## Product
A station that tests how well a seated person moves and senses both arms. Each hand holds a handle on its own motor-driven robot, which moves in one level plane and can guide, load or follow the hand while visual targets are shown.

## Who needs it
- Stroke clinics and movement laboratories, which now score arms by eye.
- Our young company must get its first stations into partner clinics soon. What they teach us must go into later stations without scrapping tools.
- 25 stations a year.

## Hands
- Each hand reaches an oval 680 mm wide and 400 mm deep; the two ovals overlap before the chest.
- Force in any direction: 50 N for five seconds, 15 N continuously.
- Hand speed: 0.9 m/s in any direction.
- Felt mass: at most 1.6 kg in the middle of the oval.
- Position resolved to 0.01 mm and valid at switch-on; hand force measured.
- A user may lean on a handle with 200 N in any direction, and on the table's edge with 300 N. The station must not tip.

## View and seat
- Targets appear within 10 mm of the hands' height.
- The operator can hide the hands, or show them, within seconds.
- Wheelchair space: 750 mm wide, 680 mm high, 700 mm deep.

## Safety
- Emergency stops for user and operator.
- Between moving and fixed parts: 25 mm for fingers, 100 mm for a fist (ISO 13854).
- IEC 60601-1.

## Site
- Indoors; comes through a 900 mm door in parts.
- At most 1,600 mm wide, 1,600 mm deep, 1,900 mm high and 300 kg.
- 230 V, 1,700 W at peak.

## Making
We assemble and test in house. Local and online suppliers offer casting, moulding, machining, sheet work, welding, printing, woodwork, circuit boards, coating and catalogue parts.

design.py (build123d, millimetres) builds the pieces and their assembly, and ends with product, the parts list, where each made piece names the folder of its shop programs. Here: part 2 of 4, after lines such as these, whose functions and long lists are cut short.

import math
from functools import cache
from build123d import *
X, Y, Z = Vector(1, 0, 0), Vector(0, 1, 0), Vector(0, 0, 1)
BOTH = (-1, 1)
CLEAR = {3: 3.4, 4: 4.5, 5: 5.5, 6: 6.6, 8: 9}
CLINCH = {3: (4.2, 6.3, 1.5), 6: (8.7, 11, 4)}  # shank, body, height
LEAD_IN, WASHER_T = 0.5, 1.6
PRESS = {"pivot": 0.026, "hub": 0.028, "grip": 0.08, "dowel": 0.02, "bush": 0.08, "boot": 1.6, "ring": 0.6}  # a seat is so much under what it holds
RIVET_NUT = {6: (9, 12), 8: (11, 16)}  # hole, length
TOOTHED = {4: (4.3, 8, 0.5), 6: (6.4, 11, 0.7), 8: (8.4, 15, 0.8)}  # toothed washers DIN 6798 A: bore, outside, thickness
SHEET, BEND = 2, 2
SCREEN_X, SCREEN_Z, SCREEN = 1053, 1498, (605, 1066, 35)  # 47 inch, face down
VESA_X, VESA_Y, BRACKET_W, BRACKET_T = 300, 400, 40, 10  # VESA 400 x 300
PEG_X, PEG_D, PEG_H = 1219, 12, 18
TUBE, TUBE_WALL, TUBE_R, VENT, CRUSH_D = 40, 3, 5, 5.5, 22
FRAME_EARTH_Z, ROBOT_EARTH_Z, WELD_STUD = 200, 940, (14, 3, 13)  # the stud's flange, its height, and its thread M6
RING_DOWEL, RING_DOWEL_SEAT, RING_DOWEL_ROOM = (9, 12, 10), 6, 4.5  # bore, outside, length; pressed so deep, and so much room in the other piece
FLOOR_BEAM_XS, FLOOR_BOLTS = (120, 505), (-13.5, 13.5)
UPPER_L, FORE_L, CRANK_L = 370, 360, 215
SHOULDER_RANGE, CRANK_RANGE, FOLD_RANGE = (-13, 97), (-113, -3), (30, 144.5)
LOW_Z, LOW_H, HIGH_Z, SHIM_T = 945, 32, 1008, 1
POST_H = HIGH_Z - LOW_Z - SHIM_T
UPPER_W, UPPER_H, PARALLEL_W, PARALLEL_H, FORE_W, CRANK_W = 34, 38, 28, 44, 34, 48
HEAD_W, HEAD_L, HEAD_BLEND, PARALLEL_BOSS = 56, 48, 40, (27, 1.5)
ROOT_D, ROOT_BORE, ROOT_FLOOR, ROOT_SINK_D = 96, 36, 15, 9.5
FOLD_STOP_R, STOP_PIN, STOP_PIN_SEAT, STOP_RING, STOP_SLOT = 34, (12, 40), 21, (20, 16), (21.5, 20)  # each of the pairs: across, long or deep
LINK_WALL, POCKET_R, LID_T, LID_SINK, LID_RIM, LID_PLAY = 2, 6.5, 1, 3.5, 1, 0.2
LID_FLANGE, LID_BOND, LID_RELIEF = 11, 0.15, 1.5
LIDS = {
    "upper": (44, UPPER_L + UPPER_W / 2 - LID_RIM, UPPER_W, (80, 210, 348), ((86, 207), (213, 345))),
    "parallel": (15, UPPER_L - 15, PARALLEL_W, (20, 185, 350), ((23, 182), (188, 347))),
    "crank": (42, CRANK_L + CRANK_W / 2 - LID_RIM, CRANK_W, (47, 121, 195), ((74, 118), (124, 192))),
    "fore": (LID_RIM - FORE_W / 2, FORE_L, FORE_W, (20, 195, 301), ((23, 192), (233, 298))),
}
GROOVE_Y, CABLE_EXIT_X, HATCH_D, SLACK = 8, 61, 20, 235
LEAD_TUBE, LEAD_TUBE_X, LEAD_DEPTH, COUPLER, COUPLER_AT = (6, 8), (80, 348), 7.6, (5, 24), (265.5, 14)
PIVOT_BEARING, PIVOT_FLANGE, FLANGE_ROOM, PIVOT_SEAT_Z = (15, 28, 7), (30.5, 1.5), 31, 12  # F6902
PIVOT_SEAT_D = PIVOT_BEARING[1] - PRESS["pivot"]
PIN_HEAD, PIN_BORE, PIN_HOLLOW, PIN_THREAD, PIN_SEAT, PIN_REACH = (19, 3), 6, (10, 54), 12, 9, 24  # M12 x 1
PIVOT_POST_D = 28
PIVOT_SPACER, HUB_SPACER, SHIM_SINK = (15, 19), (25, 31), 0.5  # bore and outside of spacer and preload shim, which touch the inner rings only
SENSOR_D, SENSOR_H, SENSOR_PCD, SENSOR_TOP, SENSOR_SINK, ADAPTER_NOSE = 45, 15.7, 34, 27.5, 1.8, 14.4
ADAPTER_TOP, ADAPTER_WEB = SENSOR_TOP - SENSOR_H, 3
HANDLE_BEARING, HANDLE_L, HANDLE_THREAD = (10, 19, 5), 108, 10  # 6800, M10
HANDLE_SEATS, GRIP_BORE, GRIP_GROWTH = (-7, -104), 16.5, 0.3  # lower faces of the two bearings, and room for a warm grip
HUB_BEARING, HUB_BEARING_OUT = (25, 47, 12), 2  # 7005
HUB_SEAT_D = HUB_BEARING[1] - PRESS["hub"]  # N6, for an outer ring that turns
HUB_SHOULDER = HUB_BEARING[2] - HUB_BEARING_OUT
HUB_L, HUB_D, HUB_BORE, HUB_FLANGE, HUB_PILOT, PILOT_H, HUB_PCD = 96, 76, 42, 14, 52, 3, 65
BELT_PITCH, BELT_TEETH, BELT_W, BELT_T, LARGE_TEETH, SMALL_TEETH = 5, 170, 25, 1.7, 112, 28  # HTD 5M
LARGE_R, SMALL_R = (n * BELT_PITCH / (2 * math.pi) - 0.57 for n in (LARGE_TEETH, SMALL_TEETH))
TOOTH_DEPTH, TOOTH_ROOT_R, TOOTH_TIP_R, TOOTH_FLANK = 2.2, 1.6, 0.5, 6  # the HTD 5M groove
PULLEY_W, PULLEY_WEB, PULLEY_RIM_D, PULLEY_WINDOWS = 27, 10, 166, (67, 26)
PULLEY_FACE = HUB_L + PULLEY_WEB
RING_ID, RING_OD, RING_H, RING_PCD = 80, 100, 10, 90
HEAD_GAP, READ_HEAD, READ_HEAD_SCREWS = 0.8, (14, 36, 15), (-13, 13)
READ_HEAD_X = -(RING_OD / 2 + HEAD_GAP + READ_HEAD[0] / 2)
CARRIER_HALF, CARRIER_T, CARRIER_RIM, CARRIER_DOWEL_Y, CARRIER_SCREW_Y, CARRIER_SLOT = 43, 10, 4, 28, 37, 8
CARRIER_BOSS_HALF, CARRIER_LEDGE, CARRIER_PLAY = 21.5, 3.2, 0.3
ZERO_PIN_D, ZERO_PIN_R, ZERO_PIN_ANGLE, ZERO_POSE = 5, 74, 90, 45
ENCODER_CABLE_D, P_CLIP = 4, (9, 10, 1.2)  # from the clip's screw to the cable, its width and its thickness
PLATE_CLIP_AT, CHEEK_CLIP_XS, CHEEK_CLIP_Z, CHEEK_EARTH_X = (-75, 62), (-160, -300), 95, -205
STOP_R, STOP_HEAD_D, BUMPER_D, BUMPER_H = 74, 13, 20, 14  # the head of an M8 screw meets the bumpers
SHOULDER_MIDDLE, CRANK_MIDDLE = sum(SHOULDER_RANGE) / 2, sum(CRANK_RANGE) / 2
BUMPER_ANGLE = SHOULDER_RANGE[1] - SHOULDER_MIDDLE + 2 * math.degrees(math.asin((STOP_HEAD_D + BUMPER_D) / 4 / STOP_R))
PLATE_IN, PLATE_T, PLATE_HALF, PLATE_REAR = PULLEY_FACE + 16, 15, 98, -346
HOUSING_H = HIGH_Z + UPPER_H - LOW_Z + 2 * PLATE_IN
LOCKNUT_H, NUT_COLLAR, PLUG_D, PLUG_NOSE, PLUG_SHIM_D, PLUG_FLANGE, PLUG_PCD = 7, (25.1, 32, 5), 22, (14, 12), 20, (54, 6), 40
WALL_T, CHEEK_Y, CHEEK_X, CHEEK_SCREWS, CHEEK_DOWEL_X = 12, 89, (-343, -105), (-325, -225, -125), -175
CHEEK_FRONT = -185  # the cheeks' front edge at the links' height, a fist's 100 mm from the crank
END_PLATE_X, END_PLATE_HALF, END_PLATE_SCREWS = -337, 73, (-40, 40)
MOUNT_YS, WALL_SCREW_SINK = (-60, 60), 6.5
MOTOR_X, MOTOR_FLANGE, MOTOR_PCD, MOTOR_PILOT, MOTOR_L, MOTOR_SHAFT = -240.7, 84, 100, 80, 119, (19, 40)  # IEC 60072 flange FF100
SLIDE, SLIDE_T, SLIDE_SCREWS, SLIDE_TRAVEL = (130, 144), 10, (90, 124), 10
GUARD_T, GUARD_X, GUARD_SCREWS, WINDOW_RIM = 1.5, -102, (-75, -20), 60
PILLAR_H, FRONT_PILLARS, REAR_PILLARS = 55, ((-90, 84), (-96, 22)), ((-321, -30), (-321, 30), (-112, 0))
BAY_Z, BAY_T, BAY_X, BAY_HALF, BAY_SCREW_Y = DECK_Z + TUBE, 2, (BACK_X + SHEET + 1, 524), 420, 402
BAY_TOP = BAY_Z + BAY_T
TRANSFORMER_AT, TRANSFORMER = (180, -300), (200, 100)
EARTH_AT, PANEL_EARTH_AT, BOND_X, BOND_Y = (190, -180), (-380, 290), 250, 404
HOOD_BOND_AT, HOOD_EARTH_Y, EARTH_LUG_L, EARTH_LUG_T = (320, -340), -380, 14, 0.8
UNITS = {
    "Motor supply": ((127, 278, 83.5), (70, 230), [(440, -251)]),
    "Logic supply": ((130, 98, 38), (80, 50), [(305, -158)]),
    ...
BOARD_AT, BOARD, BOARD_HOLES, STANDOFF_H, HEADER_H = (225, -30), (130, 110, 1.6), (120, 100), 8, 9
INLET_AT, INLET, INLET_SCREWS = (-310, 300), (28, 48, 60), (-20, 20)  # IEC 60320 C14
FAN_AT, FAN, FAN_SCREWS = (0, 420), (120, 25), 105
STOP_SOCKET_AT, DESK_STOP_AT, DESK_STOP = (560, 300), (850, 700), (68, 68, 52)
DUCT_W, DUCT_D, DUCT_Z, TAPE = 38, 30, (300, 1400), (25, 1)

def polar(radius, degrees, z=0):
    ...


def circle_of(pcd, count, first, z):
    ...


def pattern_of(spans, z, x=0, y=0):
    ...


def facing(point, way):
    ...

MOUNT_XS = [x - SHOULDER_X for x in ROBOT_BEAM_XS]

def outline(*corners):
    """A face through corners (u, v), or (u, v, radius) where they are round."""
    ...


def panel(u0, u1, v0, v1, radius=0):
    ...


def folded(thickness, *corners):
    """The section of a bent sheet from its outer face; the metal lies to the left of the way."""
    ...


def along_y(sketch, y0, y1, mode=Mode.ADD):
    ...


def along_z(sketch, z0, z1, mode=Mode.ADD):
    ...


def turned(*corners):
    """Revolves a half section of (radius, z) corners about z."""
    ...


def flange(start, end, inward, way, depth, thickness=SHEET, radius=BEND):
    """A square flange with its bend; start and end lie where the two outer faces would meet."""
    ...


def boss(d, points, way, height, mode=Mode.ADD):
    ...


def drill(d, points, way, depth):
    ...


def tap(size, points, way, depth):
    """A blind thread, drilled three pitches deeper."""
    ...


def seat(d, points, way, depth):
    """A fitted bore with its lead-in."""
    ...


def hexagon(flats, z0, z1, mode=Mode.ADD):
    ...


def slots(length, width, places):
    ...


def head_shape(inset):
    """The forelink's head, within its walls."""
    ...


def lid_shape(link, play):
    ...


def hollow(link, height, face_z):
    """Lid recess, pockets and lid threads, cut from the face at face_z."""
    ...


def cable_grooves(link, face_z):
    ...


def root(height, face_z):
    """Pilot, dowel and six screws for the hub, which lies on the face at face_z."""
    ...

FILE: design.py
def bearing_house(x, top):
    """One bore for two F6902 bearings, whose flanges are sunk."""
    for face_z, way, depth in ((0, Z, PIVOT_SEAT_Z + PIVOT_FLANGE[1]), (top, -Z, PIVOT_FLANGE[1])):
        drill(FLANGE_ROOM, [(x, 0, face_z)], way, depth)
        seat(PIVOT_SEAT_D, [Vector(x, 0, face_z) + way * depth], way, top - depth)


def pin_socket(x):
    seat(PIVOT_BEARING[0], [(x, 0, 0)], Z, PIN_SEAT)
    drill(PIN_THREAD, [(x, 0, 0)], Z, PIN_REACH)


def rooted(length, width):
    """Plan of a driven link: a round root blended into its bar."""
    with BuildSketch() as plan:
        Circle(ROOT_D / 2)
        with Locations((length / 2, 0)):
            SlotCenterToCenter(length, width)
        fillet([v for v in plan.vertices() if abs(Vector(v).length - ROOT_D / 2) < 0.01 and abs(v.Y) > 1], 20)
    return plan.sketch


def make_upper_link():
    well = UPPER_W / 2 - LINK_WALL
    with BuildPart() as link:
        along_z(rooted(UPPER_L, UPPER_W), 0, UPPER_H)
        hollow("upper", UPPER_H, UPPER_H)
        along_z(outline((351, -well, POCKET_R), (UPPER_L + well, -well, well), (UPPER_L + well, well, well), (351, well, POCKET_R)), PIN_REACH, UPPER_H, Mode.SUBTRACT)
        along_z(panel(48, 74, -well, well, POCKET_R), PIN_REACH, UPPER_H, Mode.SUBTRACT)
        cable_grooves("upper", UPPER_H)
        root(UPPER_H, UPPER_H)
        pin_socket(UPPER_L)
        seat(STOP_PIN[0] - PRESS["dowel"], [(-FOLD_STOP_R, 0, 0)], Z, STOP_PIN_SEAT)
        drill(CLEAR[5], [(-FOLD_STOP_R, 0, 0)], Z, UPPER_H)  # vents the seat, and takes a punch
    return link.part


MARK_D, MARK_Z, MARK_W, MARK_DEPTH = 50, 30.5, 1.5, 1  # the grooves beside the crank pin and across the tail
MARK_Y, PARALLEL_TAIL = PARALLEL_W / 2 + MARK_D / 2 - MARK_DEPTH, 24
FLUTE_X, FLUTE_D, FLUTE_L, FLUTE_DEPTH = 233, 3, 14, 0.4  # the nick in the forelink's sides runs out at the top
FLUTE_Y = FORE_W / 2 + FLUTE_D / 2 - FLUTE_DEPTH


def make_parallel_link():
    half, nose = PARALLEL_W / 2, UPPER_L + 15
    with BuildPart() as link:
        along_z(outline((-PARALLEL_TAIL, -half, 2), (nose, -half, half), (nose, half, half), (-PARALLEL_TAIL, half, 2)), 0, PARALLEL_H)
        boss(PARALLEL_BOSS[0], [(UPPER_L, 0, PARALLEL_H)], Z, PARALLEL_BOSS[1])
        hollow("parallel", PARALLEL_H, 0)
        for x in (0, UPPER_L):
            pin_socket(x)
            tap(PIN_THREAD, [(x, 0, 0)], Z, PIN_REACH + 2)
        drill(MARK_D, [(0, s * MARK_Y, MARK_Z) for s in BOTH], Z, MARK_W)
        along_z(panel(-PARALLEL_TAIL, MARK_DEPTH - PARALLEL_TAIL, -half, half), MARK_Z, MARK_Z + MARK_W, Mode.SUBTRACT)
    return link.part


def make_crank():
    """Its root rises to the upper link's, and has the fold stop's slot for the left arm and for the right."""
    width, depth = STOP_SLOT
    spare = math.degrees((width - STOP_RING[0]) / 2 / FOLD_STOP_R)
    with BuildPart() as link:
        along_z(rooted(CRANK_L, CRANK_W), 0, LOW_H)
        boss(ROOT_D, [(0, 0, 0)], Z, POST_H)
        boss(CRANK_W, [(CRANK_L, 0, 0)], Z, POST_H)
        hollow("crank", LOW_H, 0)
        root(POST_H, 0)
        with BuildSketch() as arcs:
            for s in BOTH:
                SlotArc(CenterArc((0, 0), FOLD_STOP_R, 180 + s * (FOLD_RANGE[0] + spare), s * (FOLD_RANGE[1] - FOLD_RANGE[0] - 2 * spare), mode=Mode.PRIVATE), width)
        along_z(arcs.sketch, POST_H - depth, POST_H, Mode.SUBTRACT)
        bearing_house(CRANK_L, POST_H)
    return link.part


def make_forelink():
    bar, head, neck = FORE_W / 2, HEAD_W / 2, FORE_L - HEAD_L
    half = [(-bar, bar, bar), (neck - HEAD_BLEND + 10, bar, 60), (neck, head, 4), (FORE_L + head, head, head)]
    room = bar - LINK_WALL
    with BuildPart() as link:
        along_z(outline(*[(x, -y, r) for x, y, r in half], *half[::-1]), 0, LOW_H)
        boss(FORE_W, [(0, 0, 0)], Z, POST_H)
        hollow("fore", LOW_H, 0)
        along_z(panel(304, FORE_L, -room, room, POCKET_R), 0, SENSOR_TOP, Mode.SUBTRACT)
        along_z(head_shape(LINK_WALL), 0, SENSOR_TOP, Mode.SUBTRACT)
        cable_grooves("fore", 0)
        bearing_house(0, POST_H)
        bearing_house(CRANK_L, LOW_H)
        sensor_screws = [p + X * FORE_L for p in circle_of(SENSOR_PCD, 3, 0, LOW_H)]
        drill(CLEAR[3], sensor_screws, -Z, LOW_H - SENSOR_TOP)
        drill(6.5, sensor_screws, -Z, SENSOR_SINK)
        drill(FLUTE_D, [(FLUTE_X, s * FLUTE_Y, LOW_H) for s in BOTH], -Z, FLUTE_L)
    return link.part


def lid(link, way=None):
    """With way, it has a flange along each wall of each pocket, which is bonded there in shear over a lap of 9 mm."""
    width, screws, pockets = LIDS[link][2:]
    face = width / 2 - LINK_WALL - LID_BOND
    bend, floor = face - 2 * LID_T, face - 3 * LID_T
    spans = [(x0 + POCKET_R + 0.5, x1 - POCKET_R - 0.5, s) for x0, x1 in pockets for s in BOTH if way]
    with BuildSketch() as plate:
        add(lid_shape(link, LID_PLAY))
        for x0, x1, s in spans:
            add(panel(x0, x1, s * bend, s * width), mode=Mode.SUBTRACT)
            for x in (x0 - LID_RELIEF, x1):
                add(panel(x, x + LID_RELIEF, s * floor, s * width, 0.5), mode=Mode.SUBTRACT)
    along_z(plate.sketch, 0, LID_T)
    for x0, x1, s in spans:
        outside = LID_T if way.Z < 0 else 0
        flange((x0, s * face, outside), (x1, s * face, outside), -s * Y, way, LID_FLANGE, LID_T, LID_T)
    drill(CLEAR[3], [(x, 0, 0) for x in screws], Z, LID_T)


def make_upper_link_lid():
    with BuildPart() as cover:
        lid("upper", -Z)
        drill(HATCH_D, [(x, 0, 0) for x in (CABLE_EXIT_X, UPPER_L)], Z, LID_T)
    return cover.part


def make_parallel_link_lid():
    with BuildPart() as cover:
        lid("parallel", Z)
    return cover.part


def make_crank_lid():
    with BuildPart() as cover:
        lid("crank", Z)
        drill(FLANGE_ROOM + 1, [(CRANK_L, 0, 0)], Z, LID_T)
    return cover.part


def make_forelink_lid():
    with BuildPart() as cover:
        lid("fore")
        drill(ADAPTER_NOSE + 2.6, [(FORE_L, 0, 0)], Z, LID_T)
    return cover.part


PIN_SHANK = HIGH_Z - LOW_Z - PIVOT_SEAT_Z + PIN_SEAT - 1
PIN_END = PIN_SHANK + PIN_REACH - PIN_SEAT
PIN_R, PIN_KEY, PIN_KEY_DEPTH = PIVOT_BEARING[0] / 2 - 0.005, 10.2, 8


def make_pivot_pin():
    """A hollow shoulder bolt; z = 0 under its head."""
    head, low, thread, bore = PIN_HEAD[0] / 2, -PIN_HEAD[1], PIN_THREAD / 2, PIN_BORE / 2
    with BuildPart() as pin:
        turned((bore, low), (head - 0.5, low), (head, low + 0.5), (head, 0), (PIN_R, 0), (PIN_R, PIN_SHANK - 0.5), (PIN_R - 0.5, PIN_SHANK), (5.2, PIN_SHANK),
               (5.2, PIN_SHANK + 2), (thread, PIN_SHANK + 2), (thread, PIN_END - 0.8), (thread - 0.8, PIN_END), (bore + 0.5, PIN_END), (bore, PIN_END - 0.5))
        drill(PIN_HOLLOW[0], [(0, 0, low)], Z, PIN_HOLLOW[1])
        hexagon(PIN_KEY, low, low + PIN_KEY_DEPTH, Mode.SUBTRACT)
    return pin.part


def collared_spacer(shim, housing, gap):
    """With a shim in its recess it fills the gap between two inner rings; its collar keeps both on the axis until the shaft is through.

    Housing, spacer and bearings are gauged before the second bearing is pressed in, and the shim that gives the preload is picked from steps of 0.01
    """
    bore, recess, r, collar, lead, length = shim[0] / 2 + 0.1, shim[1] / 2 + 0.1, shim[1] / 2, housing / 2 - 0.5, 0.3, gap - SHIM_T
    turned((bore + lead, 0), (r, 0), (r, length - 3), (collar, length - 3), (collar, length + SHIM_SINK), (recess, length + SHIM_SINK), (recess, length),
           (bore + lead, length), (bore, length - lead), (bore, lead))


def pivot_gap(top):
    return top - PIVOT_SEAT_Z - 2 * PIVOT_BEARING[2]


def bearing_spacer(top):
    collared_spacer(PIVOT_SPACER, PIVOT_BEARING[1], pivot_gap(top))


def make_long_spacer():
    with BuildPart() as spacer:
        bearing_spacer(POST_H)
    return spacer.part


def make_short_spacer():
    with BuildPart() as spacer:
        bearing_spacer(LOW_H)
    return spacer.part


def make_pivot_post():
    r, top = PIVOT_POST_D / 2, HIGH_Z - LOW_Z - LOW_H
    with BuildPart() as post:
        turned((7.6, 0), (9.5, 0), (9.5, 0.6), (r, 0.6), (r, top - 1), (r - 1, top), (7.6, top))
    return post.part


# ---------------------------------------------------------------- handle: z = 0 on the forelink's underside


def make_grip():
    seat_r, bore_r, (upper, lower), width = (HANDLE_BEARING[1] - PRESS["grip"]) / 2, GRIP_BORE / 2, HANDLE_SEATS, HANDLE_BEARING[2]
    with BuildPart() as grip:
        turned((seat_r + 0.5, -HANDLE_L), (18.5, -HANDLE_L), (19, 0.5 - HANDLE_L), (16, -14, 5), (19.8, -6.5, 3), (17, -1), (seat_r + 0.5, -1), (seat_r, -1.5),
               (seat_r, upper - GRIP_GROWTH), (bore_r, upper - GRIP_GROWTH), (bore_r, lower + width), (seat_r, lower + width), (seat_r, 0.5 - HANDLE_L))
    return grip.part


SPINDLE_D, SPINDLE_TOP, SPINDLE_TAP = 13, ADAPTER_TOP - 0.5, 17
SPINDLE_KEY, SPINDLE_KEY_DEPTH, SPINDLE_PILOT = 6.1, 5, (6, 6)


def make_handle_spindle():
    """With the cap off, a 6 mm key turns the whole handle in or out of its M10 thread.

    It takes 3.5 N m and the cap's screw 2 N m, both within the force sensor's range
    """
    r, (upper, lower), width = HANDLE_BEARING[0] / 2 - 0.005, HANDLE_SEATS, HANDLE_BEARING[2]
    relief, thread, body, end = upper + width - 1, HANDLE_THREAD / 2, SPINDLE_D / 2, lower + 0.3
    with BuildPart() as spindle:
        turned((0, end), (r - 0.4, end), (r, end + 0.4), (r, lower + width), (6.3, lower + width), (6.3, lower + width + 2), (body, lower + width + 2),
               (body, upper - 2), (6.3, upper - 2), (6.3, upper), (r, upper), (r, relief), (3.9, relief), (3.9, relief + 3), (thread, relief + 3),
               (thread, SPINDLE_TOP - 1.1), (thread - 1.1, SPINDLE_TOP), (0, SPINDLE_TOP))
        tap(5, [(0, 0, end)], Z, SPINDLE_TAP)
        drill(SPINDLE_PILOT[0], [(0, 0, end)], Z, SPINDLE_PILOT[1])
        hexagon(SPINDLE_KEY, end, end + SPINDLE_KEY_DEPTH, Mode.SUBTRACT)
    return spindle.part


def make_handle_cap():
    low, top = -HANDLE_L - 2, HANDLE_SEATS[1]
    with BuildPart() as cap:
        turned((5.7, low), (8.5, low), (9, low + 0.5), (9, top - 1), (6.3, top - 1), (6.3, top), (CLEAR[5] / 2, top), (CLEAR[5] / 2, low + 2.95))
    return cap.part


def make_sensor_adapter():
    """Carries the spindle under the force sensor."""
    r, bore, nose, low = SENSOR_D / 2, HANDLE_THREAD / 2, HANDLE_SEATS[0] + HANDLE_BEARING[2], LID_SINK + 2
    with BuildPart() as adapter:
        turned((bore, nose), (ADAPTER_NOSE / 2, nose), (ADAPTER_NOSE / 2, low), (r - 0.5, low), (r, low + 0.5), (r, ADAPTER_TOP), (bore, ADAPTER_TOP))
        drill(CLEAR[3], circle_of(SENSOR_PCD, 3, 60, low), Z, ADAPTER_TOP)
        drill(6.5, circle_of(SENSOR_PCD, 3, 60, low), Z, ADAPTER_TOP - ADAPTER_WEB - low)
    return adapter.part


# ---------------------------------------------------------------- drive stage and housing

AXLE_MIDDLE, AXLE_R = (HIGH_Z + UPPER_H - LOW_Z) / 2, HUB_BEARING[0] / 2 - 0.005
COLLAR_Z, AXLE_END = HUB_L + HUB_BEARING_OUT, HUB_L + 16
AXLE_SEAT_END, LOCKNUT_Z = COLLAR_Z + 1.5, COLLAR_Z + NUT_COLLAR[2]
AXLE_THREAD, AXLE_PITCH, AXLE_CREST = (LOCKNUT_Z - 0.5, AXLE_END), 1.5, 24.9  # M25 x 1.5 6g, for a KM5 locknut; the bearings pass over its crests
AXLE_BORE_DEPTH, AXLE_TAP = PLUG_NOSE[1] + 1, 20
PLATE_OUT = PLATE_IN + PLATE_T


def make_axle():
    """Stands still, clamped between two plugs; it ends short of the plates. Its two locknuts are tightened against each other."""
    bore, (start, end), floor, crest = PLUG_NOSE[0] / 2, AXLE_THREAD, AXLE_END - AXLE_BORE_DEPTH, AXLE_CREST / 2
    steps = [(15, -HUB_BEARING_OUT), (AXLE_R, -HUB_BEARING_OUT), (AXLE_R, AXLE_SEAT_END), (11.3, AXLE_SEAT_END), (11.3, start), (crest, start), (crest, end - 1.2),
             (crest - 1.2, end), (bore + LEAD_IN, end), (bore, end - LEAD_IN), (bore, floor), (0, floor)]
    half = [(r, w + AXLE_MIDDLE) for r, w in steps]
    with BuildPart() as axle:
        turned(*half, *[(r, -z) for r, z in half[::-1]])
        for s in BOTH:
            tap(8, [(0, 0, s * (floor + AXLE_MIDDLE))], -s * Z, AXLE_TAP)
    return axle.part


def make_nut_collar():
    """Bridges the thread's relief between bearing and locknut, so that the whole bearing lies on the ground seat."""
    bore, r, length, lead = NUT_COLLAR[0] / 2, NUT_COLLAR[1] / 2, NUT_COLLAR[2], 0.3
    with BuildPart() as collar:
        turned((bore + lead, 0), (r - lead, 0), (r, lead), (r, length - lead), (r - lead, length), (bore, length), (bore, lead))
    return collar.part


def make_axle_plug():
    """The cheeks alone space the two plates; the shim under the upper plug's shoulder is picked to the gauged depth of the axle's end.

    With plug, guard, covers, pillars, head carrier and bumpers off, the belt passes between pulley and plate; the other plug holds the axle meanwhile.
    """
    bore, nose, body, rim, shoulder = CLEAR[8] / 2, PLUG_NOSE[0] / 2 - 0.01, PLUG_D / 2 - 0.01, PLUG_FLANGE[0] / 2, AXLE_END + SHIM_T
    tip, top = shoulder - PLUG_NOSE[1], PLATE_OUT + PLUG_FLANGE[1]
    with BuildPart() as plug:
        turned((bore, tip), (nose - 1, tip), (nose, tip + 1), (nose, shoulder), (body - 0.5, shoulder), (body, shoulder + 0.5), (body, PLATE_OUT),
               (rim, PLATE_OUT), (rim, top - 0.5), (rim - 0.5, top), (bore, top))
        drill(CLEAR[6], circle_of(PLUG_PCD, 3, 0, PLATE_OUT), Z, PLUG_FLANGE[1])
    return plug.part


def make_hub():
    """Alike at both ends: one takes the link, the other the pulley."""
    seat_r, pilot, shoulder = HUB_SEAT_D / 2, HUB_PILOT / 2 - 0.01, HUB_SHOULDER
    end = [(HUB_BORE / 2, shoulder), (seat_r, shoulder), (seat_r, 0.5 - PILOT_H), (seat_r + 0.5, -PILOT_H), (pilot - 0.5, -PILOT_H), (pilot, 0.5 - PILOT_H), (pilot, 0),
           (HUB_D / 2 - 0.5, 0), (HUB_D / 2, 0.5), (HUB_D / 2, HUB_FLANGE), (HUB_PILOT / 2, HUB_FLANGE)]
    with BuildPart() as hub:
        turned(*end, *[(r, HUB_L - z) for r, z in end[::-1]])
        for z, way in ((0, Z), (HUB_L, -Z)):
            drill(5, circle_of(HUB_PCD, 6, 30, z), way, HUB_FLANGE)
            drill(4 - PRESS["dowel"], [(HUB_PCD / 2, 0, z)], way, HUB_FLANGE)
    return hub.part


def make_hub_spacer():
    with BuildPart() as spacer:
        collared_spacer(HUB_SPACER, HUB_BORE, HUB_L - 2 * HUB_SHOULDER)
    return spacer.part


def toothed(radius, teeth):
    """HTD 5M grooves: a round root, flared flanks and rounded tips."""
    flank = math.radians(TOOTH_FLANK)
    apex = radius - TOOTH_DEPTH + TOOTH_ROOT_R - TOOTH_ROOT_R / math.sin(flank)
    mouth = TOOTH_FLANK - math.degrees(math.asin(apex * math.sin(flank) / radius))
    groove = ((radius, -mouth, TOOTH_TIP_R), (apex, 0, TOOTH_ROOT_R), (radius, mouth, TOOTH_TIP_R))
    return outline(*[(*tuple(polar(r, 360 * k / teeth + angle))[:2], corner) for k in range(teeth) for r, angle, corner in groove])


PULLEY_PIN_POINTS = [polar(ZERO_PIN_R, s * (ZERO_PIN_ANGLE + ZERO_POSE), HUB_L) for s in BOTH]


def make_joint_pulley():
    """Has one thread for the stop screw for each of the four drives, and a hole for the zero pin for each way of turning; these two also register the teeth."""
    low, top = PULLEY_FACE - PULLEY_W, PULLEY_FACE + PILOT_H
    with BuildPart() as pulley:
        along_z(toothed(LARGE_R, LARGE_TEETH), low, PULLEY_FACE)
        boss(RING_ID - 0.04, [(0, 0, PULLEY_FACE)], Z, PILOT_H)
        drill(PULLEY_RIM_D, [(0, 0, low)], Z, HUB_L - low)
        seat(HUB_PILOT, [(0, 0, HUB_L)], Z, top - HUB_L)
        drill(PULLEY_WINDOWS[1], circle_of(2 * PULLEY_WINDOWS[0], 4, 0, HUB_L), Z, PULLEY_WEB)
        drill(CLEAR[5], circle_of(HUB_PCD, 6, 30, HUB_L), Z, top - HUB_L)
        drill(4, [(HUB_PCD / 2, 0, HUB_L)], Z, top - HUB_L)
        drill(3, circle_of(RING_PCD, 6, 0, HUB_L), Z, PULLEY_WEB)
        drill(8, [polar(STOP_R, s * middle, HUB_L) for s in BOTH for middle in (SHOULDER_MIDDLE, CRANK_MIDDLE)], Z, PULLEY_WEB)
        drill(ZERO_PIN_D, PULLEY_PIN_POINTS, Z, PULLEY_WEB)
    return pulley.part


WALL_POINTS = [(x, s * CHEEK_Y) for s in BOTH for x in CHEEK_SCREWS] + [(END_PLATE_X, y) for y in END_PLATE_SCREWS]
GUARD_POINTS = [(Vector(x, s * PLATE_HALF, PLATE_IN + PLATE_T / 2), s * Y) for x in GUARD_SCREWS for s in BOTH]
FRONT_PILLAR_POINTS = [Vector(x, s * y, PLATE_IN) for x, y in FRONT_PILLARS for s in BOTH]
REAR_PILLAR_POINTS = [Vector(x, y, PLATE_IN) for x, y in REAR_PILLARS]
BUMPER_POINTS = [polar(STOP_R, s * BUMPER_ANGLE, PLATE_IN) for s in BOTH]
CARRIER_TOP, CARRIER_FRONT = PLATE_OUT + CARRIER_T, READ_HEAD_X + READ_HEAD[0] / 2
CARRIER_REAR = CARRIER_FRONT - READ_HEAD[0] - CARRIER_LEDGE
READ_HEAD_POINTS = [Vector(READ_HEAD_X, y, CARRIER_TOP) for y in READ_HEAD_SCREWS]
CARRIER_DOWELS, CARRIER_SCREWS = ([Vector(READ_HEAD_X, s * y, CARRIER_TOP) for s in BOTH] for y in (CARRIER_DOWEL_Y, CARRIER_SCREW_Y))


def carrier_boss(play):
    return panel(CARRIER_REAR - play, CARRIER_FRONT + play, -CARRIER_BOSS_HALF - play, CARRIER_BOSS_HALF + play, 3 + play)


def make_head_carrier():
    """Brings the read head in through the plate once the housing is shut, on two dowels that enter before the head reaches the ring.

    The ledge behind the head sets its gap, and the head stays on the carrier when a belt is changed. Its cable leaves by the slot.
    """
    tip = PLATE_IN - CARRIER_LEDGE
    with BuildPart() as carrier:
        along_z(panel(CARRIER_REAR - CARRIER_RIM, CARRIER_FRONT + CARRIER_RIM, -CARRIER_HALF, CARRIER_HALF, 4), PLATE_OUT, CARRIER_TOP)
        along_z(carrier_boss(0), tip, PLATE_OUT)
        along_z(panel(CARRIER_REAR + CARRIER_LEDGE, 0, -CARRIER_HALF, CARRIER_HALF), tip, PLATE_IN, Mode.SUBTRACT)
        along_z(slots(40 + CARRIER_SLOT, CARRIER_SLOT, [(READ_HEAD_X - 20, 0)]), tip, CARRIER_TOP, Mode.SUBTRACT)
        drill(CLEAR[3], READ_HEAD_POINTS, -Z, CARRIER_TOP - PLATE_IN)
        drill(CLEAR[4], CARRIER_SCREWS, -Z, CARRIER_T)
        drill(5 - PRESS["dowel"], CARRIER_DOWELS, -Z, CARRIER_T)
    return carrier.part

def make_housing_plate():
    with BuildPart() as plate:
        with BuildSketch(Plane.XY.offset(PLATE_IN)):
            add(outline((PLATE_REAR, -PLATE_HALF, 3), (PLATE_HALF, -PLATE_HALF, PLATE_HALF), (PLATE_HALF, PLATE_HALF, PLATE_HALF), (PLATE_REAR, PLATE_HALF, 3)))
            with Locations((MOTOR_X, 0)):
                RectangleRounded(MOTOR_FLANGE + SLIDE_TRAVEL + 4, MOTOR_FLANGE + 4, 8.5, mode=Mode.SUBTRACT)
            add(slots(CLEAR[6] + SLIDE_TRAVEL, CLEAR[6], [p[:2] for p in pattern_of(SLIDE_SCREWS, 0, MOTOR_X)]), mode=Mode.SUBTRACT)
            add(carrier_boss(CARRIER_PLAY), mode=Mode.SUBTRACT)
        extrude(amount=PLATE_T, dir=Z)
        seat(PLUG_D, [(0, 0, PLATE_OUT)], -Z, PLATE_T)
        drill(6, circle_of(PLUG_PCD, 3, 0, PLATE_IN), Z, PLATE_T)
        drill(CLEAR[6], [(*p, PLATE_IN) for p in WALL_POINTS], Z, PLATE_T)
        drill(11, [(*p, PLATE_OUT) for p in WALL_POINTS], -Z, WALL_SCREW_SINK)
        drill(5, [(CHEEK_DOWEL_X, s * CHEEK_Y, PLATE_IN) for s in BOTH], Z, PLATE_T)
        drill(8, [(x, y, PLATE_IN) for x in MOUNT_XS for y in MOUNT_YS], Z, PLATE_T)
        # The front beam's two ring dowels locate the robot: one in a hole, the other in a slot that points to it.
        seat(RING_DOWEL[1], [(MOUNT_XS[1], MOUNT_YS[1], PLATE_OUT)], -Z, RING_DOWEL_ROOM)
        along_z(slots(RING_DOWEL[1] + 2, RING_DOWEL[1], [Location((MOUNT_XS[1], MOUNT_YS[0]), 90)]), PLATE_OUT - RING_DOWEL_ROOM, PLATE_OUT, Mode.SUBTRACT)
        drill(CLEAR[8], BUMPER_POINTS, Z, PLATE_T)
        # So do the head carrier's two dowels.
        drill(5, CARRIER_DOWELS[:1], -Z, CARRIER_T + PLATE_T)
        along_z(slots(6, 5, [Location(tuple(CARRIER_DOWELS[1])[:2], 90)]), PLATE_IN, PLATE_OUT, Mode.SUBTRACT)
        drill(4, CARRIER_SCREWS, -Z, CARRIER_T + PLATE_T)
        drill(ZERO_PIN_D, [polar(ZERO_PIN_R, s * ZERO_PIN_ANGLE, PLATE_IN) for s in BOTH], Z, PLATE_T)
        drill(4, [*FRONT_PILLAR_POINTS, *REAR_PILLAR_POINTS, *[(PLATE_CLIP_AT[0], s * PLATE_CLIP_AT[1], PLATE_IN) for s in BOTH]], Z, PLATE_T)
        for point, out in GUARD_POINTS:
            tap(4, [point], -out, 8)
    return plate.part


def make_cheek():
    """Lies flat: y runs from plate to plate, z through the wall."""
    half = HOUSING_H / 2
    with BuildPart() as cheek:
        with BuildSketch(Plane.XY.offset(-WALL_T / 2)):
            add(panel(*CHEEK_X, -half, half))
            add(panel(CHEEK_X[0] + 40, CHEEK_FRONT - 40, WINDOW_RIM - half, half - WINDOW_RIM, 25), mode=Mode.SUBTRACT)
            add(panel(CHEEK_FRONT, CHEEK_X[1] + 30, WINDOW_RIM - half, half - WINDOW_RIM, 25), mode=Mode.SUBTRACT)
        extrude(amount=WALL_T, dir=Z)
        for s in BOTH:
            tap(6, [(x, s * half, 0) for x in CHEEK_SCREWS], -s * Y, 14)
            drill(5 - PRESS["dowel"], [(CHEEK_DOWEL_X, s * half, 0)], -s * Y, 11)
            drill(4, [(x, s * (AXLE_MIDDLE + CHEEK_CLIP_Z), -WALL_T / 2) for x in CHEEK_CLIP_XS], Z, WALL_T)
        drill(4, [(CHEEK_EARTH_X, 0, -WALL_T / 2)], Z, WALL_T)
    return cheek.part


TENSION_Z = PLATE_IN - SLIDE_T / 2


def make_end_plate():
    """Lies flat like the cheek; the tension screws pull against it."""
    half = HOUSING_H / 2
    with BuildPart() as plate:
        with BuildSketch(Plane.XY.offset(-WALL_T / 2)):
            add(panel(-END_PLATE_HALF, END_PLATE_HALF, -half, half))
            add(panel(-40, 40, WINDOW_RIM - half, half - WINDOW_RIM, 25), mode=Mode.SUBTRACT)
        extrude(amount=WALL_T, dir=Z)
        drill(CLEAR[5], [(0, s * (AXLE_MIDDLE + TENSION_Z), -WALL_T / 2) for s in BOTH], Z, WALL_T)
        for s in BOTH:
            tap(6, [(x, s * half, 0) for x in END_PLATE_SCREWS], -s * Y, 14)
    return plate.part


def make_motor_plate():
    """Slides on the housing plate to tension the belt; origin on the motor's axis."""
    low = PLATE_IN - SLIDE_T
    with BuildPart() as plate:
        with BuildSketch(Plane.XY.offset(low)):
            RectangleRounded(*SLIDE, 5)
        extrude(amount=SLIDE_T)
        seat(MOTOR_PILOT, [(0, 0, PLATE_IN)], -Z, SLIDE_T)
        drill(6, pattern_of(SLIDE_SCREWS, low) + circle_of(MOTOR_PCD, 4, 45, low), Z, SLIDE_T)
        tap(5, [(-SLIDE[0] / 2, 0, TENSION_Z)], X, 19.5)
    return plate.part


def make_belt_guard():
    r = PLATE_HALF + GUARD_T
    with BuildPart() as guard:
        along_z(folded(GUARD_T, (GUARD_X, -r), (r, -r, r), (r, r, r), (GUARD_X, r)), PLATE_IN - PILLAR_H, PLATE_OUT - 0.5)
        for point, out in GUARD_POINTS:
            drill(CLEAR[4], [point], out, GUARD_T)
    return guard.part


def make_belt_cover():
    """Closes the belt's room toward the links, between the cheeks; it is on its plate when the housing is stacked."""
    half, rear = CHEEK_Y - WALL_T / 2 - 2, END_PLATE_X + WALL_T / 2 + 2
    with BuildPart() as cover:
        along_z(panel(rear, GUARD_X - 2, -half, half, 2), 0, GUARD_T)
        drill(CLEAR[4], [(*p, 0) for p in REAR_PILLARS], Z, GUARD_T)
    return cover.part


def make_pulley_cover():
    """One of two halves that meet round the hub and lie on the guard's rim."""
    r, rear, gap = PLATE_HALF + GUARD_T, GUARD_X - 1, 0.25
    with BuildPart() as cover:
        with BuildSketch():
            add(outline((rear, gap), (r, gap), (r, r, r - 1), (rear, r, 2)))
            Circle(HUB_PILOT / 2 + 2, mode=Mode.SUBTRACT)
        extrude(amount=GUARD_T, dir=Z)
        drill(CLEAR[4], [(*p, 0) for p in FRONT_PILLARS], Z, GUARD_T)
    return cover.part


# ---------------------------------------------------------------- electronics bay

UNIT_POINTS = [p for _, spans, places in UNITS.values() for place in places for p in pattern_of(spans, BAY_Z, *place)]
EARTH_STUDS = [EARTH_AT, HOOD_BOND_AT, *[(BOND_X, s * BOND_Y) for s in BOTH]]
BAY_POINTS = [(x, s * BAY_SCREW_Y, BAY_TOP) for x in FLOOR_BEAM_XS for s in BOTH]


def make_electronics_tray():
    with BuildPart() as tray:
        along_z(panel(*BAY_X, BAY_T + BEND - BAY_HALF, BAY_HALF - BAY_T - BEND), BAY_Z, BAY_TOP)
        for s in BOTH:
            flange((BAY_X[0], s * BAY_HALF, BAY_Z), (BAY_X[1], s * BAY_HALF, BAY_Z), -s * Y, Z, 30, BAY_T)
        drill(CLEAR[6], BAY_POINTS, -Z, BAY_T)
        drill(CLEAR[4], UNIT_POINTS, Z, BAY_T)
        drill(CLEAR[8], [(*TRANSFORMER_AT, BAY_Z)], Z, BAY_T)
        drill(4.2, pattern_of(BOARD_HOLES, BAY_Z, *BOARD_AT), Z, BAY_T)
        drill(4, [(*p, BAY_Z) for p in EARTH_STUDS], Z, BAY_T)
    return tray.part


def make_stop_board():
    with BuildPart() as board:
        with BuildSketch():
            Rectangle(*BOARD[:2])
        extrude(amount=BOARD[2])
        drill(3.2, pattern_of(BOARD_HOLES, 0), Z, BOARD[2])
    return board.part


# ---------------------------------------------------------------- bought pieces

HEADS = {"ISO4762": {3: (5.5, 3), 4: (7, 4), 5: (8.5, 5), 6: (10, 6), 8: (13, 8)}, "ISO7380": {3: (5.7, 1.65), 4: (7.6, 2.2), 6: (10.5, 3.3), 8: (14, 4.4)}}
SCREWS = {
    "Panel screw": ("ISO7380", 6, 12), "Spacer screw": ("ISO7380", 6, 20), "Post screw": ("ISO7380", 8, 35), "Hood bolt": ("ISO7380", 8, 60),
    "Cover screw": ("ISO7380", 4, 8), "Lid screw": ("ISO7380", 3, 6), "Floor bolt": ("ISO4762", 8, 100), "Beam bolt": ("ISO4762", 8, 120),
    "Robot bolt": ("ISO4762", 8, 80), "Axle screw": ("ISO4762", 8, 60), "Housing screw": ("ISO4762", 6, 20), "Clamp screw": ("ISO4762", 6, 25),
    "Bracket screw": ("ISO4762", 6, 40), "Link screw": ("ISO4762", 5, 25), "Pulley screw": ("ISO4762", 5, 25), "Tension screw": ("ISO4762", 5, 50),
    "Table screw": ("ISO4762", 4, 12), "Sensor screw": ("ISO7380", 3, 8), "Encoder screw": ("ISO4762", 3, 12), "Cap screw": ("ISO10642", 5, 20),
    "Track screw": ("ISO7380", 4, 16), "Set screw": ("ISO4026", 4, 6), "Grip screw": ("ISO7380", 3, 12), "Tray screw, thread lock": ("ISO7380", 4, 8),
    "Stop screw": ("ISO4762", 8, 10), "Bumper screw": ("ISO4762", 8, 25), "Read head screw": ("ISO4762", 3, 30), "Fan screw": ("ISO7380", 4, 35),
    "Transformer screw": ("ISO4762", 8, 20), "Carrier screw": ("ISO4762", 4, 20),
}


def make_screw(name):
    standard, d, length = SCREWS[name]
    with BuildPart() as screw:
        boss(d, [(0, 0, 0)], -Z, length)
        top = 0
        if standard in HEADS:
            head, top = HEADS[standard][d]
            crown = head / 2 - 0.1 * d if standard == "ISO4762" else 0.4 * d
            turned((0, 0), (head / 2, 0), (head / 2, top * (0.9 if standard == "ISO4762" else 0.4)), (crown, top), (0, top))
        elif standard == "ISO10642":
            turned((0, 0), (1.12 * d, 0), (d / 2, -0.62 * d), (0, -0.62 * d))
        hexagon(0.6 * d, top - 0.4 * d, top, Mode.SUBTRACT)
    return screw.part


def make_ring(bore, outer, height):
    """A washer, shim or plain spacer, standing on z = 0."""
    with BuildPart() as ring:
        boss(outer, [(0, 0, 0)], Z, height)
        drill(bore, [(0, 0, 0)], Z, height)
    return ring.part


def make_bearing_ring(size, inner, rim=None):
    """The outer ring includes the shields and the balls, which are drawn as one ring."""
    bore, outer, width = size
    split = bore / 2 + 0.16 * (outer - bore)
    seat_r, lip = (bore / 2, split) if inner else (outer / 2, (bore + outer) / 2 - split)
    shields = [] if inner else [(lip, 0.3), (split + 0.1, 0.3), (split + 0.1, width - 0.3), (lip, width - 0.3)]
    with BuildPart() as ring:
        turned((seat_r, 0, 0.3), (lip, 0), *shields, (lip, width), (seat_r, width, 0.3))
        with Locations((0, 0, width / 2)):
            Torus((bore + outer) / 4, 0.14 * (outer - bore) + 0.03 * inner, mode=Mode.SUBTRACT if inner else Mode.ADD)
        if rim:
            add(make_ring(2 * lip, *rim))
    return ring.part


def make_pillar():
    """Its M4 stud points to -z."""
    with BuildPart() as pillar:
        hexagon(7, 0, PILLAR_H)
        boss(4, [(0, 0, 0)], -Z, 8)
        drill(4, [(0, 0, PILLAR_H)], -Z, 10)
    return pillar.part


def make_grommet():
    """It goes round the lead once that is through; its slit isn't drawn."""
    waist, lip, rim = HATCH_D / 2, HATCH_D / 2 + 0.7, HATCH_D / 2 + 1.5
    with BuildPart() as grommet:
        turned((1.5, -1.5), (waist, -1.5), (lip, 0), (waist, 0), (waist, LID_T), (rim, LID_T), (rim, LID_T + 1.5, 0.7), (1.5, LID_T + 1.5))
    return grommet.part


def make_blanking_plug():
    waist, lip = HATCH_D / 2, HATCH_D / 2 + 0.5
    with BuildPart() as plug:
        turned((waist - 1.2, -2), (waist - 0.2, -2), (lip, 0), (waist, 0), (waist, LID_T), (waist + 1.5, LID_T), (waist + 1.5, LID_T + 1.2, 0.6), (0, LID_T + 1.2),
               (0, LID_T), (waist - 1.2, LID_T))
    return plug.part


def make_cable_bush():
    """Its flange lies on the elbow pin's end. It goes round the lead once that is through; its slit isn't drawn."""
    body = (PIN_BORE + PRESS["bush"]) / 2
    with BuildPart() as bush:
        turned((2, -10), (body, -10), (body, 0), (4.5, 0), (4.5, 1), (2, 1, 0.8))
    return bush.part


def make_insert():
    with BuildPart() as insert:
        turned((1.5, -6), (2, -6), (2, 0), (1.5, 0))
    return insert.part


def make_earth_lug(d):
    with BuildPart() as lug:
        add(make_ring(d + 0.3, 2 * d + 1, EARTH_LUG_T))
        along_z(panel(-EARTH_LUG_L, -d / 2 - 1, -2, 2), 0, EARTH_LUG_T)
        boss(4, [(-EARTH_LUG_L, 0, 2)], X, 7)
    return lug.part


def make_weld_stud():
    """Welded on before coating and capped during it, so that flange and thread stay bare."""
    across, height, length = WELD_STUD
    with BuildPart() as stud:
        turned((0, 0), (across / 2, 0), (across / 2, height), (3, height), (3, height + length), (0, height + length))
    return stud.part


def make_ring_dowel():
    bore, r, length = RING_DOWEL[0] / 2, RING_DOWEL[1] / 2, RING_DOWEL[2]
    with BuildPart() as dowel:
        turned((bore, 0), (r - LEAD_IN, 0), (r, LEAD_IN), (r, length - LEAD_IN), (r - LEAD_IN, length), (bore, length))
    return dowel.part


P_CLIP_R = ENCODER_CABLE_D / 2 + P_CLIP[2]


def make_p_clip():
    """Its screw stands on the origin and its cable runs along y; the two layers of its band are drawn as one."""
    (reach, width, band), r = P_CLIP, P_CLIP_R
    with BuildPart() as clip:
        along_y(outline((-5, 0), (reach + r, 0, r), (reach + r, 2 * r, r), (reach - r, 2 * r, r), (reach - r, 2 * band), (-5, 2 * band)), -width / 2, width / 2)
        drill(ENCODER_CABLE_D, [(reach, -width / 2, r)], Y, width)
        drill(4.3, [(0, 0, 0)], Z, 2 * band)
    return clip.part


def make_nut(d, flats, height):
    with BuildPart() as nut:
        hexagon(flats, 0, height)
        drill(d, [(0, 0, 0)], Z, height)
    return nut.part


def make_clinch_nut(d):
    shank, body, height = CLINCH[d]
    with BuildPart() as nut:
        turned((d / 2, -0.9), (shank / 2, -0.9), (shank / 2, 0), (body / 2, 0), (body / 2, height), (d / 2, height))
    return nut.part


def make_pin(d, length):
    with BuildPart() as pin:
        boss(d, [(0, 0, 0)], Z, length)
        chamfer(pin.edges().filter_by(GeomType.CIRCLE), d / 10)
    return pin.part


def make_locknut():
    with BuildPart() as nut:
        turned((12.5, 0), (16, 0), (19, 1.7), (19, LOCKNUT_H), (12.5, LOCKNUT_H))
        with PolarLocations(19, 4):
            Box(4, 5, 2 * LOCKNUT_H, mode=Mode.SUBTRACT)
    return nut.part


def make_rivet_nut():
    """Its crimped bulge isn't drawn."""
    hole, length = RIVET_NUT[8]
    with BuildPart() as nut:
        turned((4, -1.5), (7.5, -1.5), (7.5, 0), (hole / 2, 0), (hole / 2, length), (4, length))
    return nut.part


def make_foot():
    with BuildPart() as foot:
        turned((0, 0), (17.5, 0, 1.5), (17.5, 6, 2), (8, 12.5), (6.5, 16), (4, 16), (4, 75), (0, 75))
        hexagon(12, 16, 23)
    return foot.part


def make_tube_plug(width):
    """Its ribs are drawn as a smooth skirt."""
    with BuildPart() as plug:
        along_z(panel(-width / 2, width / 2, -TUBE / 2, TUBE / 2, TUBE_R), 0, 2)
        along_z(panel(TUBE_WALL - width / 2, width / 2 - TUBE_WALL, TUBE_WALL - TUBE / 2, TUBE / 2 - TUBE_WALL, TUBE_R - TUBE_WALL), -10, 0)
        along_z(panel(5 - width / 2, width / 2 - 5, 5 - TUBE / 2, TUBE / 2 - 5, 2), -10, 0, Mode.SUBTRACT)
    return plug.part


def make_bumper():
    """Polyurethane on a steel core, tapped M8."""
    with BuildPart() as bumper:
        turned((4, 0), (BUMPER_D / 2, 0), (BUMPER_D / 2, BUMPER_H, 1.5), (4, BUMPER_H))
    return bumper.part


def make_peg():
    r = PEG_D / 2
    with BuildPart() as peg:
        turned((2, 0), (r, 0), (r, 10), (r - 0.7, 10.7), (r, 11.4), (r, PEG_H, 1), (0, PEG_H), (0, 11), (2, 11))
    return peg.part


MOTOR_SOCKETS = {"power": (18, 0, PLATE_IN + MOTOR_L + 12), "encoder": (-18, 0, PLATE_IN + MOTOR_L + 12)}


def make_motor_case():
    face, end, bore, pilot = PLATE_IN, PLATE_IN + MOTOR_L, MOTOR_SHAFT[0] / 2 + 0.2, MOTOR_PILOT / 2 - 0.02
    with BuildPart() as case:
        turned((bore, face - 3), (pilot, face - 3), (pilot, face), (41, face), (41, end - 25, 3), (34, end - 25), (34, end, 3), (0, end),
               (0, face + 69), (20.5, face + 69), (20.5, face + 18), (bore, face + 18))
        with BuildSketch(Plane.XY.offset(face)):
            RectangleRounded(MOTOR_FLANGE, MOTOR_FLANGE, 6)
            Circle(20, mode=Mode.SUBTRACT)
        extrude(amount=10)
        drill(7, circle_of(MOTOR_PCD, 4, 45, face), Z, 10)
        boss(20, MOTOR_SOCKETS.values(), -Z, 12)
    return case.part


SHAFT_R, SHAFT_TIP, SET_SCREW_Z = MOTOR_SHAFT[0] / 2, PLATE_IN - MOTOR_SHAFT[1], PULLEY_FACE + 6


def make_motor_rotor():
    with BuildPart() as rotor:
        boss(MOTOR_SHAFT[0], [(0, 0, SHAFT_TIP)], Z, MOTOR_SHAFT[1] + 19)
        boss(40, [(0, 0, PLATE_IN + 18.5)], Z, 50)
        along_z(panel(SHAFT_R - 3.5, SHAFT_R + 2.5, -3, 3), SHAFT_TIP + 3, SHAFT_TIP + 35)  # key DIN 6885, 6 x 6 x 32
    return rotor.part


def make_motor_pulley():
    """Its hub is toward the motor; it passes the motor plate's bore."""
    low = PULLEY_FACE - PULLEY_W
    with BuildPart() as pulley:
        along_z(toothed(SMALL_R, SMALL_TEETH), low, PULLEY_FACE)
        boss(50, [(0, 0, low - 1), (0, 0, PULLEY_FACE)], Z, 1)
        boss(32, [(0, 0, PULLEY_FACE + 1)], Z, 10)
        drill(MOTOR_SHAFT[0] + 0.02, [(0, 0, low - 1)], Z, 40)
        along_z(panel(0, SHAFT_R + 2.8, -3.01, 3.01), low - 1, PLATE_IN, Mode.SUBTRACT)
        drill(4, [(0, 0, SET_SCREW_Z)], Y, 17)
    return pulley.part


def make_belt():
    """Its back alone is drawn; the teeth lie in the pulleys' grooves."""

    def loop(more):
        lean = math.degrees(math.asin((LARGE_R - SMALL_R) / -MOTOR_X))
        large = [polar(LARGE_R + more, a) for a in (-90 - lean, 0, 90 + lean)]
        small = [polar(SMALL_R + more, a) + X * MOTOR_X for a in (90 + lean, 180, 270 - lean)]
        with BuildSketch() as sketch:
            with BuildLine():
                ThreePointArc(*large)
                Line(large[2], small[0])
                ThreePointArc(*small)
                Line(small[2], large[0])
            make_face()
        return sketch.sketch

    low = PULLEY_FACE - (PULLEY_W + BELT_W) / 2
    with BuildPart() as belt:
        along_z(loop(BELT_T), low, low + BELT_W)
        along_z(loop(0), low, low + BELT_W, Mode.SUBTRACT)
    return belt.part


def make_encoder_ring():
    with BuildPart() as ring:
        add(make_ring(RING_ID, RING_OD, RING_H))
        drill(CLEAR[3], circle_of(RING_PCD, 6, 0, 0), Z, RING_H)
        drill(6, circle_of(RING_PCD, 6, 0, RING_H), -Z, 3.5)
    return ring.part


def make_read_head():
    """Stands on z = 0 and looks toward +x; its cable leaves downward."""
    with BuildPart() as head:
        Box(*READ_HEAD, align=(Align.CENTER, Align.CENTER, Align.MIN))
        boss(6, [(0, 0, 0)], -Z, 6)
        drill(3, [(0, y, 0) for y in READ_HEAD_SCREWS], Z, 7)
    return head.part


SENSOR_HOLES = [(p, -Z) for p in circle_of(SENSOR_PCD, 3, 0, SENSOR_TOP)] + [(p, Z) for p in circle_of(SENSOR_PCD, 3, 60, ADAPTER_TOP)]


def make_force_sensor():
    with BuildPart() as sensor:
        boss(SENSOR_D, [(0, 0, ADAPTER_TOP)], Z, SENSOR_H)
        boss(5, [(1 - SENSOR_D / 2, 0, SENSOR_TOP - 5)], -X, 7)
        for point, way in SENSOR_HOLES:
            drill(3, [point], way, 6.5)
    return sensor.part


CLIP_AXIS = 6


def make_cable_clip():
    with BuildPart() as clip:
        along_z(panel(-10, 10, -10, 10, 2), 0, 2)
        along_z(panel(-4, 4, -5, 5), 2, 10)
        drill(COUPLER[0], [(-4, 0, CLIP_AXIS)], X, 8)
    return clip.part


def make_lead_coupler():
    """Lies as in its clip; plug and socket are drawn mated, as one piece."""
    d, length = COUPLER
    with BuildPart() as coupler:
        boss(d, [(-length / 2, 0, CLIP_AXIS)], X, length)
        chamfer(coupler.edges().filter_by(GeomType.CIRCLE), 0.5)
    return coupler.part


def make_duct():
    """Its slots and its snap-on lid aren't drawn."""
    with BuildPart() as duct:
        along_z(folded(1.5, (-DUCT_W / 2, DUCT_D), (-DUCT_W / 2, 0, 2), (DUCT_W / 2, 0, 2), (DUCT_W / 2, DUCT_D)), *DUCT_Z)
    return duct.part


def make_slab(length, width, height):
    with BuildPart() as slab:
        Box(length, width, height, align=(Align.CENTER, Align.CENTER, Align.MIN))
    return slab.part


SCREEN_SOCKETS = {"power": (-240, -330, SCREEN[2] + 8), "video": (-240, 330, SCREEN[2] + 8)}
VESA_POINTS = pattern_of((VESA_X, VESA_Y), SCREEN[2])


def make_screen():
    with BuildPart() as screen:
        add(make_slab(*SCREEN))
        along_z(panel(10 - SCREEN[0] / 2, SCREEN[0] / 2 - 10, 13 - SCREEN[1] / 2, SCREEN[1] / 2 - 13), 0, 1, Mode.SUBTRACT)
        drill(6, VESA_POINTS, -Z, 13)
        boss(18, SCREEN_SOCKETS.values(), -Z, 8)
    return screen.part


SOCKET_H = 8
# Keyed sockets on top of each unit; each is drawn with its plug as one block
SOCKETS = {
    "Transformer": {"mains": (10, -10), "motors": (55, -35), "logic": (45, 35), "screen": (0, -60)},
    "Motor supply": {"mains": (-35, -110), **{k: (30, 20 + 28 * k) for k in range(4)}},
    "Safety relay": {"board": (0, 0)},
    "Logic supply": {"mains": (-50, -25), "board": (-50, 25), "computer": (-15, 25), "fan": (-15, -25)},
    "Servo drive": {"torque off": (-56, 0), "bus in": (-38, 0), "bus out": (-20, 0), "joint": (-2, 0), "encoder": (16, 0), "motor": (35, 0), "supply": (55, 0)},
    "Real-time computer": {"supply": (70, -100), "bus": (35, -100), "watchdog": (-90, -100), "network": (-130, -25), -1: (-130, -70), 1: (-130, 90)},
}


def socket_blocks(name, top):
    with Locations(*[(*p, top) for p in SOCKETS[name].values()]):
        Box(14, 20, SOCKET_H, align=(Align.CENTER, Align.CENTER, Align.MIN))


def make_unit(name):
    size, spans, _ = UNITS[name]
    with BuildPart() as unit:
        along_z(panel(-size[0] / 2, size[0] / 2, -size[1] / 2, size[1] / 2, 3), 0, size[2])
        socket_blocks(name, size[2])
        drill(4, pattern_of(spans, 0), Z, 8)
    return unit.part


def make_transformer():
    d, height = TRANSFORMER
    with BuildPart() as toroid:
        turned((4, 0), (d / 2, 0, 15), (d / 2, height, 15), (0, height), (0, 22), (4, 22))
        socket_blocks("Transformer", height)
    return toroid.part


def make_mains_inlet():
    """Panel face at z = 0, body toward -z."""
    with BuildPart() as inlet:
        along_z(panel(-25, 25, -29, 29, 5), 0, 3)
        along_z(panel(-INLET[0] / 2, INLET[0] / 2, -INLET[1] / 2, INLET[1] / 2, 2), -INLET[2], 0)
        along_z(outline((-12, -22), (12, -22), (12, -11), (7, -6), (-7, -6), (-12, -11)), -14, 3, Mode.SUBTRACT)
        along_z(panel(-10, 10, 9, 22, 1), 3, 6)
        drill(CLEAR[3], [(x, 0, 0) for x in INLET_SCREWS], Z, 3)
    return inlet.part


def make_inlet_boot():
    """Is stretched over the inlet's body and covers its terminals; the cords leave by its end."""
    half, high, rear = (INLET[0] - PRESS["boot"]) / 2, (INLET[1] - PRESS["boot"]) / 2, -INLET[2] - 22
    with BuildPart() as boot:
        along_z(panel(-half - 2, half + 2, -high - 2, high + 2, 4), rear - 2, 20 - INLET[2])
        along_z(panel(-half, half, -high, high, 2), rear, 0, Mode.SUBTRACT)
        along_z(panel(-5, 5, -8, 8, 3), rear - 2, rear, Mode.SUBTRACT)
    return boot.part


FAN_POINTS = pattern_of((FAN_SCREWS, FAN_SCREWS), 0)


def make_fan():
    """Frame and impeller are drawn as one piece."""
    size, depth = FAN
    with BuildPart() as fan:
        along_z(panel(-size / 2, size / 2, -size / 2, size / 2, 6), 0, depth)
        drill(size - 5, [(0, 0, 0)], Z, depth)
        boss(42, [(0, 0, 2)], Z, depth - 2)
        with Locations((0, 0, depth - 1.5)):
            Box(size - 2, 5, 3)
            Box(5, size - 2, 3)
        with PolarLocations(37, 7):
            with Locations((0, 0, 11)):
                Box(36, 22, 1.2, rotation=(35, 0, 0))
        drill(4.3, FAN_POINTS, Z, depth)
    return fan.part


BUTTON_DEPTH = 45


def panel_barrel():
    """The M22 x 1.5 barrel of a 22 mm panel device, with its contacts behind."""
    turned((0, -BUTTON_DEPTH), (10, -BUTTON_DEPTH), (10, -14), (11, -14), (11, 0), (15, 0), (15, 4, 1), (0, 4))


def mushroom(z):
    turned((0, z), (11, z), (11, z + 14), (20, z + 14), (20, z + 26, 8), (0, z + 26))


def make_stop_button():
    with BuildPart() as button:
        panel_barrel()
        mushroom(4)
    return button.part


def make_desk_stop():
    """The operator's stop, on a lead that reaches the desk or either side of the chair."""
    length, width, height = DESK_STOP
    with BuildPart() as box:
        along_z(panel(-length / 2, length / 2, -width / 2, width / 2, 6), 0, height)
        boss(16, [(-length / 2, 0, 12)], -X, 16)
        mushroom(height)
    return box.part


def make_stop_socket():
    """Drawn with the lead's plug in it."""
    with BuildPart() as socket:
        panel_barrel()
        boss(15, [(0, 0, 4)], Z, 22)
    return socket.part


def make_reset_button():
    with BuildPart() as button:
        panel_barrel()
        boss(22, [(0, 0, 4)], Z, 5)
    return button.part


def make_data_socket():
    with BuildPart() as socket:
        panel_barrel()
        along_z(panel(-7, 7, -5, 5), -10, 4, Mode.SUBTRACT)
    return socket.part


# ---------------------------------------------------------------- where each copy goes, in the order of assembly

SIDES = {1: "right", -1: "left"}
HERE = Location()
at, bodies, joins = {}, {"frame": []}, []
joints, loops, couples, drives, tools, stops = [], [], [], [], [], []


def point_in(frame, point):
    return (frame * Pos(point)).position


def way_in(frame, way):
    return point_in(frame, way) - frame.position


def copies(piece, *places, body="frame"):
    first = len(at.setdefault(piece, []))
    at[piece] += places
    names = [f"{piece}-{first + k + 1}" for k in range(len(places))]
    bodies.setdefault(body, []).extend(names)
    return names


def join(how, host, names):
    joins.extend([name, host[0], how] for name in names)
    return names


def put(names, way=None, travel=0, path=None):
    if path:
        return {"put": names, "path": path}
    return {"put": names, "from": way, "travel": travel} if travel else {"put": names}


def group(name, steps, way=None, travel=0, path=None):
    return [{"group": name, "steps": steps}, put(["@" + name], way, travel, path)]


def standing(piece, points, out, frame=HERE, body="frame"):
    """Copies of a round piece whose z axis points along out."""
    return copies(piece, *[frame * facing(p, out) for p in points], body=body)


def screws(piece, points, out, frame=HERE, body="frame", sunk=0):
    return put(standing(piece, points, out, frame, body), way_in(frame, out), SCREWS[piece][2] + sunk + 3)


def earthing_screws(piece, points, out, frame=HERE):
    """The first has a toothed washer under its head, which bites through the coat and earths what the screw holds."""
    d, (first, *rest) = SCREWS[piece][1], points
    return [put(standing(f"Toothed washer M{d}", [first], out, frame), way_in(frame, out), 10), screws(piece, [Vector(first) + out * TOOTHED[d][2], *rest], out, frame)]


def earth_terminal(d, place, fastener, turns=(0,), path=None):
    """A toothed washer on bare metal, a lug for each lead, and the nut or screw that draws them down; an unturned lug points to -x."""
    path, top = path or [way_in(place, Z) * 25], TOOTHED[d][2] + EARTH_LUG_T * len(turns)
    lugs = [copies("Earth lug" if d == 4 else "Frame lug", place * Pos(0, 0, TOOTHED[d][2] + EARTH_LUG_T * k) * Rot(0, 0, turn)) for k, turn in enumerate(turns)]
    return [put(names, path=path) for names in (copies(f"Toothed washer M{d}", place), *lugs, copies(fastener, place * Pos(0, 0, top)))]


def lug_end(d, place, lead=20, turn=0, k=0):
    """The mouth of a terminal's lug, and a point straight before it."""
    return [point_in(place * Rot(0, 0, turn), (-EARTH_LUG_L - x, 0, TOOTHED[d][2] + EARTH_LUG_T * k + 2)) for x in (0, lead)]


def on_side(s, y, points):
    return [(x, s * y, z) for x, z in points]


def clinch_nuts(host, points, out, piece="Clinch nut M6"):
    return put(join("press", host, standing(piece, points, out)), out, 10)


def bearing(kind, place, host, outer_body, inner_body, way, travel):
    outer = join("press", host, copies(kind + " outer ring", place, body=outer_body))
    return put(outer + copies(kind + " inner ring", place, body=inner_body), way, travel)


def crush_tubes(host, points, frame, piece="Crush tube"):
    return put(join("weld", host, standing(piece, points, Z, frame)), path=[Z * 65, Y * 100])


def rivet_nuts(host, points, out, frame=HERE):
    """Set flush after coating, in holes that were plugged, so that their knurl bites bare steel; head and crimped bulge aren't drawn."""
    return put(join("crimp", host, standing("Panel rivet nut", points, -out, frame)), out, 20)
